We sell garden watering goods through hardware stores and want our own rotary lawn sprinkler. It stands on the grass, is turned by its own water and is moved about by home gardeners.

1. Volume is 100,000 a year. Cost ex works, packed, is 5 euros at most.
2. It takes clipped garden hose of 1/2, 5/8 and 3/4 inch bore. With the hose connection removed, it must accept a male G3/4 fitting to ISO 228.
3. It works from 1 to 4 bar, starts by itself at 1 bar and withstands 6 bar.
4. At 2.8 bar it uses 12 to 25 L/min and waters a circle at least 8 m across, including the middle.
5. Grass 60 mm high must not stop it. It stands on a 20 degree slope.
6. Users drag it by the hose: allow a 150 N pull. They also press it into the turf with 150 N from above, and knock any moving tip with 50 N.
7. Hoses carry sand and scale. These must not block the outlets, and the user must be able to clean the sprinkler and change what wears with common hand tools.
8. It lives outdoors, in sun and wet.
9. Assembled, with its moving parts in any position, it fits a carton of 220 x 200 x 110 mm inside. Dry mass is 300 g at most, for freight.
10. Our works has presses, lathes, tube benders, welding, die casting and plastics moulding. Outside suppliers offer forging, extrusion, sheet metal, rubber, springs, bearings, plating and painting.

---

**What the brief asks of the design**

1. **Starting at 1 bar is the hardest case for the drive.** Jet force falls with pressure, so bearing and seal friction must fall with it.
2. **Three loads size the metal.** These are 50 N on a moving tip, 150 N down on the head and 150 N along the hose. Water at 6 bar is a light load on passages this small.

**Turning the head with its own jets**

3. **Reaction jets drive the rotor.** A turbine with gears, or a sprung striker, adds pieces that the price must carry and that sand can jam.
4. **There are three arms, 120 degrees apart.** A fourth adds over 17 g of tube (25.1 mm² x 82 mm x 0.0085 g/mm³). Two would save as much, but each spot would be wetted twice a turn instead of three times.
5. **One bend in each arm does two jobs.** The tip is bent 20 degrees and the arm is rolled 35 degrees about its root. The jets rise 16 degrees for range, and each pushes round the axis with a lever of 48.5 x sin 20 x sin 35 = 9.5 mm.
6. **Eighteen holes set the flow.** Each end cap has five of 1.2 mm, and each arm has one of 1.5 mm on top for the middle of the circle. Together they open 22.3 mm². At 2.8 bar and a discharge coefficient of 0.65, that is 0.65 x 22.3 mm² x 23.7 m/s = 20.5 L/min before losses. I expect about 18.
7. **Drive at 1 bar.** The caps push with 2 x 0.65 x 17.0 mm² x 0.1 N/mm² = 2.2 N, or 21 N mm. The top holes lean with the arms and add 0.69 N x 19.8 mm = 14 N mm. Before losses, the total is 35 N mm.

**A swivel that seals without gripping**

8. **A face washer seals, not an O-ring.** An O-ring on the 11.35 mm journal, at a typical 0.15 N per mm of rim, drags with about 30 N mm even at low pressure. That is nearly the whole drive at 1 bar. Instead, water lifts a hollow spindle, whose flange presses a 1 mm acetal washer against the sleeve's foot. At 1 bar the lift is at most 15.4 N, and the drag 0.15 x 15.4 x 6.4 = 15 N mm.
9. **The bearing is a separate brass sleeve.** A post cast with the base would run brass on zinc and could not be removed for cleaning. The 11.5 mm bore gives the journal 0.15 mm of clearance, with water as lubricant. End play is 0.8 mm. Two flats take a 15 mm spanner, because a plain round body would have to be gripped by its chrome. They leave 1.75 mm of wall, more than the thread does.
10. **The sleeve's top is 69 mm above the ground.** The hub turns there and the arms' undersides pass at 73.5 mm, both clear of 60 mm grass. The raised tips reach 94 mm, inside the carton.
11. **The spindle's way is 7 mm.** Its thread relief is 8.9 mm across, so the wall there is 0.95 mm. At 18 L/min the water moves at 7.8 m/s and holds 0.3 bar as speed, which is the main loss I accept.
12. **The rotor runs clockwise from above.** Its drag tightens the right-hand threads of both sleeve and spindle, so neither needs a locking compound.

**Arms that survive a knock**

13. **Arms are 9 x 1.0 mm brass tube.** A 50 N knock acts 75 mm from the hub's face: 3,770 N mm / 45.4 mm³ = 83 MPa. Moulded acetal of that section would be past its yield. The M9 x 0.5 thread starts 2 mm inside a plain socket. Even if the socket carried nothing, the thread's root would see 3,870 / 29.8 = 130 MPa, against a yield of about 280.
14. **The wall costs mass.** A 1.2 mm wall leaves 0.89 mm under the thread instead of 0.69 mm, but it adds 9 g and brings the sprinkler to 306 g, 6 g over the limit. I chose the thinner root. A broken arm ends the sprinkler's life, but the root sees under half the yield.

**A base that slides, stands and stays light**

15. **Two open sled wings carry the elbow.** A spike can't be dragged. A 2 mm zinc plate of the same 110 x 109 mm plan weighs 160 g, over half the allowance; the two loops of 3.5 mm rail weigh under 50 g.
16. **The base is die-cast zinc.** Pressed with 150 N, each neck, 13.1 x 3.5 mm after draft, sees about 75 N x 40 mm / 26.7 mm³ = 112 MPa. Polypropylene yields near 30 MPa and would need necks about twice as deep. Aluminium would save mass, but its slower casting and shorter die life work against the price.

**Hose, sand and cleaning**

17. **The hose tail is a moulded polypropylene barb** with three steps and a G3/4 thread. Turned brass would cost more and weigh more. Unscrewed, it leaves a G3/4 socket.
18. **A bought filter washer seals the barb and screens the water.** Its 0.8 mm openings guard 1.2 mm jets. Their total of about 107 mm² is nearly five times the jets' area.

**How each piece is made**

- Base: zinc die casting with a side core. The inlet is threaded on a lathe, the upright socket tapped, and the outside painted. It needs draft and walls that start near 2 mm.
- Barb: moulded in a split tool round a stepped core, which asks for an even wall.
- Sleeve and spindle: turned from free-cutting brass. The sleeve's seat and bore are cut in one chucking so that they are square. Driven tools on the lathe mill its flats.
- Hub: hexagon brass bar, turned, cross-drilled and tapped; the flats locate the ports.
- Arms: tube threaded while straight, then bent at a radius of two diameters, drilled and stress relieved.
- Caps: drawn from 0.4 mm brass strip, pierced after drawing and stress relieved.
- Lock nut: zinc casting, tapped. Thrust washer: moulded acetal, gated at its rim.
- Sleeve, hub, nut, arms and caps are chrome plated. The spindle stays bare.
- Bought: the filter washer, 25 x 16 x 2 mm.

**Order of assembly**

1. Solder a cap to each arm, with the tube stopped 0.8 mm short of the cap's floor, so that solder stays away from the holes. Plate them as one.
2. Screw the arms into the hub with anaerobic sealant until the thread runs out. Turn each back onto its rest in a jig and let the sealant cure.
3. Slide the thrust washer onto the spindle, and the spindle up through the sleeve.
4. Screw the spindle dry into the hub to 3 N m with an 8 mm hexagon key.
5. Run the lock nut on from below and tape the sleeve's thread. Screw the sleeve 12 mm into the base by its flats, hold it there and tighten the nut.
6. Fit the filter washer and barb. Test with water.

**Check against the brief**

1. Volume: not shown; machine hours, for 300,000 arms a year among others, have to be worked out. Cost: not costed, so the 5 euros stay open until quotes are in. The cast base, moulded barb, drawn caps and plain water-lubricated bearing serve it.
2. Hoses: met at nominal bore. G3/4: met, with a 24.5 mm bore where ISO 228 allows 24.12 to 24.66. The beads are at least 1.2 mm wider than each nominal bore. The steps are short, so a 9 mm clip covers only the plain shank and rear bead, and an oversize 5/8 inch hose fits loosely, so its grip must be tested.
3. Start at 1 bar: to be tested; the drive is about twice the friction. 6 bar: met for strength, as the caps' floors see 0.75 x 0.6 N/mm² x (4.55 / 0.4)² = 58 MPa, or 116 if the holes double it, against about 280; leaks to be tested.
4. Flow: met by calculation, 18 to 20 L/min. Circle: to be tested, as is its middle: the top jets leave at 55 degrees and need a steeper angle if they overshoot it.
5. Grass: met, with 69 mm under the hub. Slope: met for tipping, while sliding on wet grass is to be tested. Even with the centre of gravity as high as the sleeve's top and 10 mm towards the hose, it tips only beyond 30 degrees.
6. Knock: met by calculation for the metal, with 130 MPa at the arm's thread and at most about 160 MPa, tightening included, at the spindle's relief, against yields near 280 and 300. Press: to be tested, because the rails share the load in a way the sum for the necks doesn't show; their bending and twist have to be worked out before release. Pull: the barb sees 2.6 MPa in a straight pull; a slanting pull and the hose's grip are to be tested.
7. Sand: to be tested, though a grain that passes the screen is smaller than any jet. Cleaning: to be tested. The barb comes out by hand, and spanners and a hexagon key free the nut, sleeve and thrust washer.
8. Outdoors: to be tested. The brass sleeve can make the zinc socket corrode, and the tape only slows this; if the thread seizes or leaks in a soak test, the socket needs a coating.
9. Carton: met, 195 x 173 x 94 mm. Mass: not shown, being within 3 g of the limit. The base has 145 g, the arms 53, the sleeve 36, the hub 27, the spindle 19, the barb 8, the nut 5, the caps 3 and the washers 1, which makes 297 g. Casting walls, paint and solder can use up those last 3 g, so finished sprinklers must be weighed and any excess taken off the base.

Still open:

- Only the sealant holds each arm's roll. A knock twists it with up to 50 N x 38.7 mm x sin 20 = 662 N mm, which the cured joint must be tested to hold.
- Nothing governs the speed. Running at 4 bar isn't shown: throw and speed must be measured there, and a brake added if the throw suffers.
- The sleeve's height has no stop, so a gauge must set it.
- The single thrust washer will wear; its life is to be tested and spares offered.
- The thick metal round the base's socket may be porous, and the barb may show sink; first samples must be cut open.

design.py (build123d, millimetres) builds the pieces and their assembly, and ends with product, the parts list, where each made piece names the folder of its shop programs. Its other words: bodies: what moves as one, the first standing still; joins: how the copies of a body hold; joints: a tree, each at 0 in the pose drawn; holds_by: the pair that keeps a setting, or hand, or load; stops: copies that meet at the end of a range; order: each copy with the way it comes from, and how far; show: about six seconds of the product at work; yearly: how many are made in a year; spec: the ratings, loads, sizes and flows of such a product; lead: screwed in along its way.

FILE: design.py
"""Three-arm rotary lawn sprinkler on a die-cast sled base."""

from math import asin, atan2, cos, hypot, radians, sin, tan

from build123d import *


# Inlet thread, G3/4 to ISO 228: moulded on the barb, single-point cut in the base
INLET_D, INLET_PITCH, INLET_BORE = 26.44, 1.814, 24.5
PIPE_ANGLE, PIPE_TIP, PIPE_DEPTH, PIPE_PLAY = 55, 0.3, 1.16, 0.12  # flats for the rounded crests and roots

# Metal threads: major diameter, pitch, tap drill
STEM_D, STEM_PITCH, STEM_DRILL = 16, 1, 15  # M16x1, sealed with PTFE tape and locked by the nut
SPIGOT_D, SPIGOT_PITCH, SPIGOT_DRILL = 10, 0.75, 9.25  # M10x0.75, dry against its shoulder
ARM_D, ARM_PITCH, ARM_DRILL = 9, 0.5, 8.5  # M9x0.5, locked and sealed with anaerobic sealant

# Base: elbow
DRAFT, SHORT_DRAFT, STEEP_DRAFT, EDGE_R = 0.7, 1.5, 3, 0.6
INLET_Z, MOUTH_X = 17.5, -46.5
COLLAR_D, COLLAR_L = 32, 12
BARREL_D, BLEND_R = 23, 6
SOCKET_TOP = 38.5
SADDLE_X, SADDLE_Z = -22, 5.5
SKIRT, POCKET_H = 2, 3.5  # pocket under the saddle
PASSAGE_D = 19
INLET_DEPTH, UNDERCUT_D, UNDERCUT_L, MOUTH_CHAMFER = 10, 26.7, 3, 1.1
STEM_TAPPED, STEM_DRILLED = 13.5, 18

# Base: wings
WING_Y, WING_ENDS, WING_R = 55, (-57.5, 51.5), 13
WING_APEX, WING_SLOPE = 18, 8
RAIL_W, RAIL_H = 3.5, 3.5
RIB_X, NECK_W, WINDOW_R, NECK_R = -6.5, 13.5, 3, 2
SOLE_W = 2  # flat under the runner

# Hose barb, measured from its sealing end
BARB_L, THREAD_END, THREAD_START = 70, 18, 0.5
SHOULDER_D, SHOULDER_END = 20.6, 23.5
STEPS = ((18.8, 39), (15.6, 54), (12.4, BARB_L))  # shank and end of the steps for 3/4, 5/8 and 1/2 inch hose (ISO 1307)
BEAD_H, BEAD_L, STEP_RAMP = 0.75, 3.8, 1
NOSE_D, NOSE_L, NOSE_BORE, BARB_WALL = 23.6, 1.5, 19, 1.7
SEAL_D, SEAL_BORE, SEAL_T, SEAL_SQUEEZE = 25, 16, 2, 0.35  # filter washer for 3/4 inch hose threads
MESH_GAP, MESH_WIRE = 0.8, 0.3  # its screen stops what would block a jet

# Swivel
SLEEVE_D, SLEEVE_TOP, SLEEVE_STEP, SLEEVE_CHAMFER = 17, 69, 19.5, 0.3
GRIP_AF, GRIP_AT, GRIP_L = 15, 22, 9  # the sleeve's spanner flats, measured from its foot
NUT_AF, NUT_H, NUT_CORNER_R, NUT_EDGE_R, NUT_SINK_D, NUT_TURN = 21, 4, 1.5, 0.8, 16.8, 21
SLEEVE_L, THREAD_LEAD = 42.5, 0.6  # its thread fills the socket down to the passage
BORE_D, PLAY, END_PLAY = 11.5, 0.15, 0.8
RECESS_D, RECESS_L = 13.5, 9
WAY_D, ENTRY_D, ENTRY_L = 7, 8.5, 35  # water way of the spindle
FLANGE_D, FLANGE_T = 14, 2.5
KEY_AF, KEY_DEPTH = 8, 5  # socket for an ISO 2936 hexagon key
SPIGOT_L, RELIEF_D, RELIEF_L = 10.5, 8.9, 1.5
THRUST_BORE, THRUST_T = 11.6, 1

# Rotor
ARMS, ROTOR_TURN = 3, 6
HUB_AF, HUB_H, HUB_FACE_D, HUB_CROWN, HUB_HEEL, PORT_Z = 19, 15, 18.8, 2.6, 1.2, 9
BOSS_D, BOSS_L = 13, 8.5  # under the hub
HUB_DRILLED, HUB_SINK_D = 14, 10.1
PORT_SINK_D = 9.8
SOCKET_D, SOCKET_L, PORT_TAPPED = 9.1, 2, 6.8  # a plain socket carries the arm's full wall ahead of its thread
ARM_WALL, ARM_ROOT, ARM_CHAMFER = 1.0, 3.5, 0.4
KNEE_AT, TIP_L, BEND, BEND_R, ARM_ROLL = 48.5, 37.5, 20, 18, 35
TOP_JET_D, TOP_JET_AT = 1.5, 34.5
CAP_L, CAP_T, CAP_R, JET_D, JET_CIRCLE = 8, 0.4, 1.2, 1.2, 5.6
CAP_BORE = 9.1  # leaves a gap for the solder

# Sizes that follow
SEAT_X = MOUTH_X + INLET_DEPTH
BARB_X = SEAT_X - SEAL_T + SEAL_SQUEEZE
SLEEVE_FOOT = SLEEVE_TOP - SLEEVE_L
SLEEVE_THREAD = SLEEVE_STEP - STEM_PITCH
JOURNAL_D = BORE_D - PLAY
JOURNAL_L = SLEEVE_L - BOSS_L + END_PLAY + THRUST_T
SPINDLE_TOP = JOURNAL_L + SPIGOT_L
FLANGE_Z = SLEEVE_FOOT - END_PLAY - THRUST_T
HUB_CORNER = HUB_AF / 2 / cos(radians(30))
HUB_TAPPED = SPIGOT_L + 3 * SPIGOT_PITCH
ARM_THREAD = HUB_AF / 2 - SOCKET_L - ARM_ROOT + ARM_PITCH / 2  # as set, it is half a turn short of running out
KNEE_X = KNEE_AT - ARM_ROOT
LEAN = tan(radians(DRAFT))

STAND = (Align.CENTER, Align.CENTER, Align.MIN)
HANG = (Align.CENTER, Align.CENTER, Align.MAX)
INLET = Plane((MOUTH_X, 0, INLET_Z), x_dir=(0, 1, 0), z_dir=(1, 0, 0))
BARB_AT = Location((BARB_X, 0, INLET_Z), (0, -90, 0))
INLET_AXIS = Axis(INLET.origin, INLET.z_dir)
FLATS = [Rot(0, 0, 30 + k * 360 / ARMS) for k in range(ARMS)]
PORTS = [flat * Pos(HUB_AF / 2, 0, PORT_Z) * Rot(0, 90, 0) for flat in FLATS]
TIP = Pos(KNEE_X, 0, 0) * Rot(0, 90 - BEND, 0) * Pos(0, 0, TIP_L)
JETS = [Pos(0, 0), *PolarLocations(JET_CIRCLE / 2, 4, ARM_ROLL)]


def drill_point(d):
    """Height of a 118 degree drill's point."""
    return d / 2 / tan(radians(59))


def pipe_groove(root, rim):
    """One turn of a G3/4 groove about Z, which opens from the radius of its root to that of its rim."""
    wide = PIPE_TIP / 2 + abs(rim - root) * tan(radians(PIPE_ANGLE / 2))
    with BuildPart() as groove:
        with BuildLine() as turn:
            Helix(INLET_PITCH, INLET_PITCH, root)
        with BuildSketch(Plane.XZ):
            Polygon((root, -PIPE_TIP / 2), (rim, -wide), (rim, wide), (root, PIPE_TIP / 2), align=None)
        sweep(path=turn.line, is_frenet=True)
    return groove.part


def wing_corner(end_x):
    """Where the inner rail, tangent to the round end, would meet the runner."""
    side = 1 if end_x > RIB_X else -1
    run, rise = abs(end_x - RIB_X) - WING_R, WING_Y - WING_R - WING_APEX
    slant = atan2(rise, run) - asin(WING_R / hypot(run, rise))
    return RIB_X + side * (WING_Y - WING_APEX) / tan(slant), WING_Y


def arch():
    """The room under the sled, which rises from both runners to the saddle."""
    sole = WING_Y - SOLE_W
    crown = sole - SADDLE_Z / tan(radians(WING_SLOPE))
    with BuildPart() as part:
        with BuildSketch(Plane.YZ):
            Polygon((-sole, 0), (sole, 0), (crown, SADDLE_Z), (-crown, SADDLE_Z), align=None)
        extrude(amount=2 * WING_Y, both=True)
    return part.part


def wing():
    """One sled wing: a loop of rail with a cross rib, and the neck that carries it."""
    with BuildSketch() as loop:
        Polygon((RIB_X, WING_APEX), *map(wing_corner, WING_ENDS[::-1]), align=None)
        fillet(loop.vertices().group_by(Axis.Y)[-1], WING_R)
    with BuildSketch() as windows:
        offset(loop.sketch, -RAIL_W, kind=Kind.INTERSECTION)
        with Locations((RIB_X, 0)):
            Rectangle(RAIL_W, 2 * WING_Y, mode=Mode.SUBTRACT)
        fillet(windows.vertices().filter_by_position(Axis.X, RIB_X - RAIL_W, RIB_X + RAIL_W), WINDOW_R)
    with BuildPart() as part:
        with BuildSketch() as plan:
            add(loop.sketch)
            with Locations((RIB_X, WING_APEX)):
                Rectangle(NECK_W, WING_APEX)
            fillet(plan.vertices().filter_by_position(Axis.Y, WING_APEX, WING_APEX + RAIL_W), NECK_R)
            add(windows.sketch, mode=Mode.SUBTRACT)
        extrude(amount=SADDLE_Z + 2 * RAIL_H, taper=SHORT_DRAFT)
        split(bisect_by=Plane((0, WING_Y - SOLE_W, RAIL_H)).rotated((-WING_SLOPE, 0, 0)), keep=Keep.BOTTOM)
        fillet(part.faces().sort_by(Axis.Z)[-1].edges(), EDGE_R)
        add(arch(), mode=Mode.SUBTRACT)
    return part.part


def elbow():
    """The solid outside of the water way: upright socket, saddle, barrel and collar."""
    r, drop, back = BARREL_D / 2, INLET_Z - SADDLE_Z, MOUTH_X + COLLAR_L
    with BuildPart() as part:
        with Locations((0, 0, SADDLE_Z)):
            Cone(r + (SOCKET_TOP - SADDLE_Z) * LEAN, r, SOCKET_TOP - SADDLE_Z, align=STAND)
        with BuildSketch(INLET.offset(SADDLE_X - MOUTH_X)):
            with BuildLine():
                foot = r + drop * LEAN
                ThreePointArc((r, 0), (0, r), (-r, 0))
                Polyline((-r, 0), (-foot, -drop), (foot, -drop), (r, 0))
            make_face()
        extrude(amount=-SADDLE_X)
        fillet(part.edges(Select.NEW).filter_by(lambda e: e.center().Z > SADDLE_Z + 1), BLEND_R)
        fillet(part.faces().sort_by(Axis.Z)[-1].edges(), EDGE_R)
        split(bisect_by=Plane((SADDLE_X, 0, INLET_Z)).rotated((0, 90 - STEEP_DRAFT, 0)))
        with BuildSketch(Plane.XY.offset(INLET_Z)) as half:
            Polygon((MOUTH_X, 0), (SADDLE_X + 1, 0), (SADDLE_X + 1, r), (back + 0.3, r), (back, COLLAR_D / 2),
                    (MOUTH_X, COLLAR_D / 2), align=None)
            fillet(half.vertices().filter_by(lambda v: v.Y > 0 and v.X < SADDLE_X), EDGE_R)
        revolve(axis=INLET_AXIS)
    return part.part


def ball_ended(x, r, taper=0):
    """A rod on the inlet's axis, from x to a ball end under the upright socket."""
    ball = r + x * taper
    with BuildPart() as part:
        with BuildSketch(Plane.XZ.shift_origin((0, 0, INLET_Z))):
            with BuildLine():
                Polyline((ball, 0), (x, 0), (x, r), (0, ball))
                RadiusArc((0, ball), (ball, 0), ball)
            make_face()
        revolve(axis=INLET_AXIS)
    return part.part


def pocket():
    # Hollows the saddle from below, up to the wall of the water way
    r = BARREL_D / 2 - SKIRT
    with BuildPart() as part:
        with BuildSketch(Plane.XY.offset(SADDLE_Z)) as plan:
            with BuildLine():
                Polyline((0, r), (SADDLE_X + 1.5 * SKIRT, r), (SADDLE_X + 1.5 * SKIRT, -r), (0, -r))
                ThreePointArc((0, -r), (r, 0), (0, r))
            make_face()
            fillet(plan.vertices().group_by(Axis.X)[0], EDGE_R)
        extrude(amount=POCKET_H, taper=STEEP_DRAFT)
        add(ball_ended(SADDLE_X, BARREL_D / 2), mode=Mode.SUBTRACT)
    return part.part


def base_outside():
    """The base without its water way."""
    with BuildPart() as part:
        add(elbow())
        add([one := wing(), mirror(one, Plane.XZ, mode=Mode.PRIVATE)])
        fillet(part.edges(Select.NEW).filter_by(lambda e: e.center().Z > SADDLE_Z + 0.5), EDGE_R)
        add(pocket(), mode=Mode.SUBTRACT)
    return part.part


def make_base():
    with BuildPart() as base:
        add(base_outside())
        add(ball_ended(SEAT_X, PASSAGE_D / 2, LEAN), mode=Mode.SUBTRACT)
        with Locations(INLET):  # G3/4 socket
            Cylinder(INLET_BORE / 2, INLET_DEPTH, align=STAND, mode=Mode.SUBTRACT)
            Cone(INLET_BORE / 2 + MOUTH_CHAMFER, INLET_BORE / 2, MOUTH_CHAMFER, align=STAND, mode=Mode.SUBTRACT)
        with Locations(INLET.offset(INLET_DEPTH)):  # the undercut ends the thread and keeps the washer on its seat
            Cylinder(UNDERCUT_D / 2, UNDERCUT_L, align=HANG, mode=Mode.SUBTRACT)
        groove = pipe_groove(INLET_D / 2, INLET_BORE / 2 - 0.1)
        for k in range(int(INLET_DEPTH / INLET_PITCH)):
            add(BARB_AT * Pos(0, 0, THREAD_START + k * INLET_PITCH) * groove, mode=Mode.SUBTRACT)
        with Locations((0, 0, SOCKET_TOP)):  # M16x1 socket
            CounterBoreHole(STEM_DRILL / 2, STEM_D / 2, STEM_TAPPED, STEM_DRILLED)
    return base.part


def barb_bore():
    # The barb's stepped water way, with draft for its core
    points, start = [(0, 0)], 0
    for r, end in ((NOSE_BORE / 2, THREAD_END), *[(d / 2 - BARB_WALL, end) for d, end in STEPS]):
        stop = end if end == BARB_L else end - 2 * STEP_RAMP
        points += [(r, start), (r - (stop - start) * LEAN, stop)]
        start = end + STEP_RAMP / 2
    with BuildPart() as bore:
        with BuildSketch(Plane.XZ) as half:
            Polygon(*points, (0, BARB_L), align=None)
            fillet(half.vertices().filter_by(lambda v: 1 < v.Y < BARB_L - 1), BARB_WALL)
        revolve(axis=Axis.Z)
    return bore.part


def barb_outside():
    """The barb without its water way: sealing nose, moulded G3/4 thread and three beaded steps."""
    crest = INLET_D / 2 - PIPE_PLAY
    groove = pipe_groove(crest - PIPE_DEPTH, crest + 0.1)
    with BuildPart() as part:
        with BuildSketch(Plane.XZ):
            with BuildLine():
                Polyline((0, 0), (NOSE_D / 2, 0), (NOSE_D / 2, NOSE_L), (crest, NOSE_L + 1), (crest, THREAD_END - 1),
                         (NOSE_D / 2, THREAD_END), (SHOULDER_D / 2, THREAD_END + STEP_RAMP), last := (SHOULDER_D / 2, SHOULDER_END))
                for d, end in STEPS:
                    Polyline(last, (d / 2, last[1] + STEP_RAMP), (d / 2, end - 2 * BEAD_L))
                    for z in (end - 2 * BEAD_L, end - BEAD_L):
                        ThreePointArc((d / 2, z), (d / 2 + BEAD_H, z + BEAD_L / 2), last := (d / 2, z + BEAD_L))
                Polyline(last, (0, BARB_L), (0, 0))
            make_face()
        revolve(axis=Axis.Z)
        for k in range(int(THREAD_END / INLET_PITCH) + 2):
            add(Pos(0, 0, THREAD_START + (k - 0.5) * INLET_PITCH) * groove, mode=Mode.SUBTRACT)
    return part.part


def make_hose_barb():
    with BuildPart() as barb:
        add(barb_outside())
        add(barb_bore(), mode=Mode.SUBTRACT)
    return barb.part


def make_inlet_washer():
    # A rubber rim moulded round a woven screen; the weave is drawn flat
    pitch = MESH_GAP + MESH_WIRE
    wires = int(SEAL_BORE / pitch)
    with BuildPart() as washer:
        Cylinder(SEAL_D / 2, SEAL_T, align=STAND)
        Hole(SEAL_BORE / 2)
        with BuildSketch(Plane.XY.offset(SEAL_T / 2)):
            with GridLocations(pitch, 0, wires, 1):
                Rectangle(MESH_WIRE, SEAL_BORE + 1)
            with GridLocations(0, pitch, 1, wires):
                Rectangle(SEAL_BORE + 1, MESH_WIRE)
        extrude(amount=MESH_WIRE / 2, both=True)
    return washer.part


def make_sleeve():
    with BuildPart() as sleeve:
        with BuildSketch(Plane.XZ):
            stem, body = STEM_D / 2, SLEEVE_D / 2
            Polygon((0, 0), (stem - THREAD_LEAD, 0), (stem, THREAD_LEAD), (stem, SLEEVE_STEP), (body, SLEEVE_STEP + body - stem),
                    (body, SLEEVE_L - SLEEVE_CHAMFER), (body - SLEEVE_CHAMFER, SLEEVE_L), (0, SLEEVE_L), align=None)
        revolve(axis=Axis.Z)
        with Locations((0, 0, SLEEVE_L)):
            CounterBoreHole(BORE_D / 2, RECESS_D / 2, RECESS_L)
        with BuildSketch(Plane.XY.offset(GRIP_AT)):  # a spanner on two flats screws it into the base, and out for cleaning
            with GridLocations(0, GRIP_AF + SLEEVE_D, 1, 2):
                Rectangle(SLEEVE_D, SLEEVE_D)
        extrude(amount=GRIP_L, mode=Mode.SUBTRACT)
    return sleeve.part


def nut_outside():
    with BuildPart() as part:
        with BuildSketch() as plan:
            RegularPolygon(NUT_AF / 2, 6, major_radius=False)
            fillet(plan.vertices(), NUT_CORNER_R)
        extrude(amount=NUT_H, taper=SHORT_DRAFT)
        fillet(part.faces().sort_by(Axis.Z)[-1].edges(), NUT_EDGE_R)
    return part.part


def make_lock_nut():
    with BuildPart() as nut:
        add(nut_outside())
        with Locations((0, 0, NUT_H)):
            CounterSinkHole(STEM_D / 2, NUT_SINK_D / 2, counter_sink_angle=90)
    return nut.part


def make_spindle():
    # Hollow journal of the rotor: its flange takes the lift, its shoulder sets the end play
    with BuildPart() as spindle:
        with BuildSketch(Plane.XZ):
            spigot = SPIGOT_D / 2
            entry = ENTRY_L - FLANGE_T
            Polygon((0, entry + drill_point(ENTRY_D)), (ENTRY_D / 2, entry), (ENTRY_D / 2, -FLANGE_T),
                    (FLANGE_D / 2, -FLANGE_T), (FLANGE_D / 2, 0), (JOURNAL_D / 2, 0), (JOURNAL_D / 2, JOURNAL_L),
                    (RELIEF_D / 2, JOURNAL_L), (RELIEF_D / 2, JOURNAL_L + RELIEF_L), (spigot, JOURNAL_L + RELIEF_L),
                    (spigot, SPINDLE_TOP - THREAD_LEAD), (spigot - THREAD_LEAD, SPINDLE_TOP), (0, SPINDLE_TOP), align=None)
        revolve(axis=Axis.Z)
        Hole(WAY_D / 2)
        with BuildSketch(Plane.XY.offset(-FLANGE_T)):  # a key screws it into the hub, and out for a new washer
            RegularPolygon(KEY_AF / 2, 6, major_radius=False)
        extrude(amount=KEY_DEPTH, mode=Mode.SUBTRACT)
    return spindle.part


def make_thrust_washer():
    # Water pressure closes it between the spindle's flange and the sleeve's foot
    with BuildPart() as washer:
        Cylinder(FLANGE_D / 2, THRUST_T, align=STAND)
        Hole(THRUST_BORE / 2)
    return washer.part


def make_hub():
    with BuildPart() as hub:
        with BuildSketch(Plane.XY.offset(-BOSS_L)):
            RegularPolygon(HUB_AF / 2, 6, major_radius=False)
        extrude(amount=BOSS_L + HUB_H)
        with BuildSketch(Plane.XZ):  # turned outline round the blind, tapped chamber
            roof, tapped = HUB_DRILLED - BOSS_L, HUB_TAPPED - BOSS_L
            Polygon((SPIGOT_D / 2, -BOSS_L), (BOSS_D / 2, -BOSS_L), (BOSS_D / 2, 0), (HUB_FACE_D / 2, 0), (HUB_CORNER, HUB_HEEL),
                    (HUB_CORNER, HUB_H - HUB_CROWN), (HUB_FACE_D / 2, HUB_H), (0, HUB_H), (0, roof + drill_point(SPIGOT_DRILL)),
                    (SPIGOT_DRILL / 2, roof), (SPIGOT_DRILL / 2, tapped), (SPIGOT_D / 2, tapped), align=None)
        revolve(axis=Axis.Z, mode=Mode.INTERSECT)
        with Locations(Plane.XY.offset(-BOSS_L).rotated((180, 0, 0))):
            CounterSinkHole(SPIGOT_D / 2, HUB_SINK_D / 2, SPIGOT_PITCH, 90)
        with Locations(*PORTS):
            CounterBoreHole(ARM_DRILL / 2, ARM_D / 2, PORT_TAPPED, HUB_AF / 2)
            CounterSinkHole(SOCKET_D / 2, PORT_SINK_D / 2, SOCKET_L, 90)
    return hub.part


def make_arm():
    with BuildPart() as arm:
        with BuildLine(Plane.XZ) as path:
            FilletPolyline((0, 0), (KNEE_X, 0), (KNEE_X + TIP_L * cos(radians(BEND)), TIP_L * sin(radians(BEND))), radius=BEND_R)
        with BuildSketch(Plane.YZ):
            Circle(ARM_D / 2)
            Circle(ARM_D / 2 - ARM_WALL, mode=Mode.SUBTRACT)
        sweep(path=path.line)
        ends = arm.faces().filter_by(GeomType.PLANE)
        chamfer([end.outer_wire().edge() for end in ends], ARM_CHAMFER)
        with Locations((TOP_JET_AT - ARM_ROOT, 0, ARM_D / 2)):
            Hole(TOP_JET_D / 2, ARM_D / 2)
    return arm.part


def cup(r, corner, length):
    """A solid that hangs from z = 0 and is rounded at that end."""
    with BuildPart() as part:
        Cylinder(r, length, align=HANG)
        fillet(part.edges().sort_by(Axis.Z)[-1], corner)
    return part.part


def make_end_cap():
    with BuildPart() as cap:
        add(cup(CAP_BORE / 2 + CAP_T, CAP_R, CAP_L))
        with Locations((0, 0, -CAP_T)):
            add(cup(CAP_BORE / 2, CAP_R - CAP_T, CAP_L), mode=Mode.SUBTRACT)
        with Locations(*JETS):
            Hole(JET_D / 2)
    return cap.part


# Each arm is rolled about its root, so that its jets rise and push sideways.
HUB_AT = Pos(0, 0, SLEEVE_TOP) * Rot(0, 0, ROTOR_TURN)
ARMS_AT = [HUB_AT * flat * Pos(ARM_ROOT, 0, PORT_Z) * Rot(-ARM_ROLL, 0, 0) for flat in FLATS]
# The soldering fixture stops each tube short of its cap's floor, so that no solder is drawn to the jets
CAPS_AT = [at * TIP * Pos(0, 0, CAP_R) for at in ARMS_AT]

if __name__ == "__main__":
    arm, end_cap = make_arm(), make_end_cap()
    assembly = Compound(children=[
        Location((0, 0, 0)) * make_base(),  # Base-1
        Location((SEAT_X, 0, INLET_Z), (0, -90, 0)) * make_inlet_washer(),  # Inlet washer-1
        BARB_AT * make_hose_barb(),  # Hose barb-1
        Location((0, 0, SLEEVE_FOOT)) * make_sleeve(),  # Sleeve-1
        Location((0, 0, SOCKET_TOP), (0, 0, NUT_TURN)) * make_lock_nut(),  # Lock nut-1
        Location((0, 0, FLANGE_Z)) * make_spindle(),  # Spindle-1
        Location((0, 0, FLANGE_Z)) * make_thrust_washer(),  # Thrust washer-1
        HUB_AT * make_hub(),  # Hub-1
        *[at * arm for at in ARMS_AT],  # Arm
        *[at * end_cap for at in CAPS_AT],  # End cap
    ])

def thread(male, d, pitch, start, end):
    return {"male": male, "d": d, "pitch": pitch, "from": start, "to": end}


def point(at, *local):
    """A point of a placed piece."""
    return list((at * Pos(*local)).position)


def way(at, *local):
    """A direction of a placed piece."""
    return list((at * Pos(*local)).position - at.position)


product = {
    "name": "Three-arm rotary lawn sprinkler",
    "yearly": 100000,

    "pieces": {
        "Base": {"folder": "base", "material": "zinc", "finish": "#0f8f68 paint", "threads": [
            thread(False, STEM_D, STEM_PITCH, [0, 0, SOCKET_TOP], [0, 0, SOCKET_TOP - STEM_TAPPED])]},
        "Inlet washer": {"bought": f"hose filter washer {SEAL_D} x {SEAL_BORE} x {SEAL_T}, EPDM with a stainless steel screen of {MESH_GAP} mm",
                         "material": "rubber EPDM", "finish": "black rubber", "grams": 1},
        "Hose barb": {"folder": "hose_barb", "material": "PP", "finish": "#f1eff3 plastic"},  # translucent and UV-stabilised
        # "chrome" is chrome over nickel, on copper where the piece is zinc
        "Sleeve": {"folder": "sleeve", "material": "brass C360", "finish": "chrome", "threads": [
            thread(True, STEM_D, STEM_PITCH, [0, 0, 0], [0, 0, SLEEVE_THREAD])]},
        "Lock nut": {"folder": "lock_nut", "material": "zinc", "finish": "chrome", "threads": [
            thread(False, STEM_D, STEM_PITCH, [0, 0, 0], [0, 0, NUT_H])]},
        "Spindle": {"folder": "spindle", "material": "brass C360", "finish": "brass", "threads": [
            thread(True, SPIGOT_D, SPIGOT_PITCH, [0, 0, JOURNAL_L + RELIEF_L], [0, 0, SPINDLE_TOP])]},
        "Thrust washer": {"folder": "thrust_washer", "material": "acetal (POM)", "finish": "white plastic"},
        "Hub": {"folder": "hub", "material": "brass C360", "finish": "chrome", "threads": [
            thread(False, SPIGOT_D, SPIGOT_PITCH, [0, 0, -BOSS_L], [0, 0, HUB_TAPPED - BOSS_L]),
            *[thread(False, ARM_D, ARM_PITCH, point(at, 0, 0, -SOCKET_L), point(at, 0, 0, -PORT_TAPPED)) for at in PORTS]]},
        "Arm": {"folder": "arm", "material": "brass C260", "finish": "chrome", "threads": [
            thread(True, ARM_D, ARM_PITCH, [0, 0, 0], [ARM_THREAD, 0, 0])]},
        "End cap": {"folder": "end_cap", "material": "brass C260", "finish": "chrome"},
    },
    "bodies": {
        "base": ["Base-1", "Inlet washer-1", "Hose barb-1", "Sleeve-1", "Lock nut-1"],
        # The thrust washer floats on the spindle and may slip on either face; it goes with the rotor
        "rotor": ["Spindle-1", "Thrust washer-1", "Hub-1", *[f"{piece}-{k + 1}" for piece in ("Arm", "End cap") for k in range(ARMS)]],
    },
    # Spindle and sleeve take no locker, so the head comes apart; the rotor runs clockwise, and its drag tightens both threads.
    "joins": [*[[f"End cap-{k + 1}", f"Arm-{k + 1}", "solder"] for k in range(ARMS)],
              *[[f"Arm-{k + 1}", "Hub-1", "glue"] for k in range(ARMS)]],
    # The rotor turns without end; water lifts it through the range, and its weight brings it back.
    "joints": [{"name": "swivel", "type": "turn-slide", "on": "base", "moves": "rotor", "at": [0, 0, SLEEVE_TOP], "axis": [0, 0, 1],
                "range": [0, END_PLAY], "holds_by": "load"}],
    "stops": [{"joint": "swivel.slide", "at": 0, "between": ["Hub-1", "Sleeve-1"]},
              {"joint": "swivel.slide", "at": END_PLAY, "between": ["Thrust washer-1", "Sleeve-1"]}],
    "order": [
        {"put": ["Base-1"]},
        # Each arm is screwed in until its thread runs out, then turned back onto a V-rest of the setting jig, which gives
        # the roll to 2 degrees. The sealant cures there, before the hub meets the bearing.
        {"group": "star", "steps": [
            {"put": ["Hub-1"]},
            *[step for k, (at, cap) in enumerate(zip(ARMS_AT, CAPS_AT), 1) for step in (
                {"group": f"arm {k}", "steps": [{"put": [f"Arm-{k}"]}, {"put": [f"End cap-{k}"], "from": way(cap, 0, 0, 1), "travel": 15}]},
                {"put": [f"@arm {k}"], "from": way(at, 1, 0, 0), "travel": 15})]]},
        {"group": "head", "steps": [
            {"put": ["Spindle-1"]},
            {"put": ["Thrust washer-1"], "from": [0, 0, 1], "travel": 50},
            {"put": ["Sleeve-1"], "from": [0, 0, 1], "travel": 50},
            {"put": ["@star"], "from": [0, 0, 1], "travel": 15},  # tightened to 3 N m
            {"put": ["Lock nut-1"], "from": [0, 0, -1], "travel": 25}]},
        {"put": ["@head"], "from": [0, 0, 1], "travel": 25},
        {"put": ["Inlet washer-1"], "from": [-1, 0, 0], "travel": 20},
        {"put": ["Hose barb-1"], "from": [-1, 0, 0], "travel": 12, "lead": INLET_PITCH, "at": [MOUTH_X, 0, INLET_Z]},
    ],
    "show": [{"move": {"swivel.slide": END_PLAY}, "seconds": 0.5},
             {"move": {"swivel.turn": -1440}, "seconds": 5},
             {"move": {"swivel.slide": 0}, "seconds": 0.5}],
    "spec": {
        "mates": [["Base-1", "G3/4"]],
        "loads": [*[{"in": copy, "bar": 6} for copy in ("Hose barb-1", "Base-1", "Spindle-1", "Hub-1", "Arm-1", "End cap-1")],
                  {"on": "Hub-1", "newtons": 150, "way": [0, 0, -1]},  # a hand presses it into the turf
                  {"on": "Hose barb-1", "newtons": 150, "way": [-1, 0, 0]},  # the hose is pulled off
                  {"on": "End cap-1", "newtons": 50, "way": [0, 0, -1]}],  # a knock
        "flows": [{"of": "water", "bar": 4, "in": [BARB_X - BARB_L + 1, 0, INLET_Z], "out": point(cap, 0, 0, -2), "bore": 6.5,
                   "open": {"swivel.slide": END_PLAY}} for cap in CAPS_AT],
    },
}
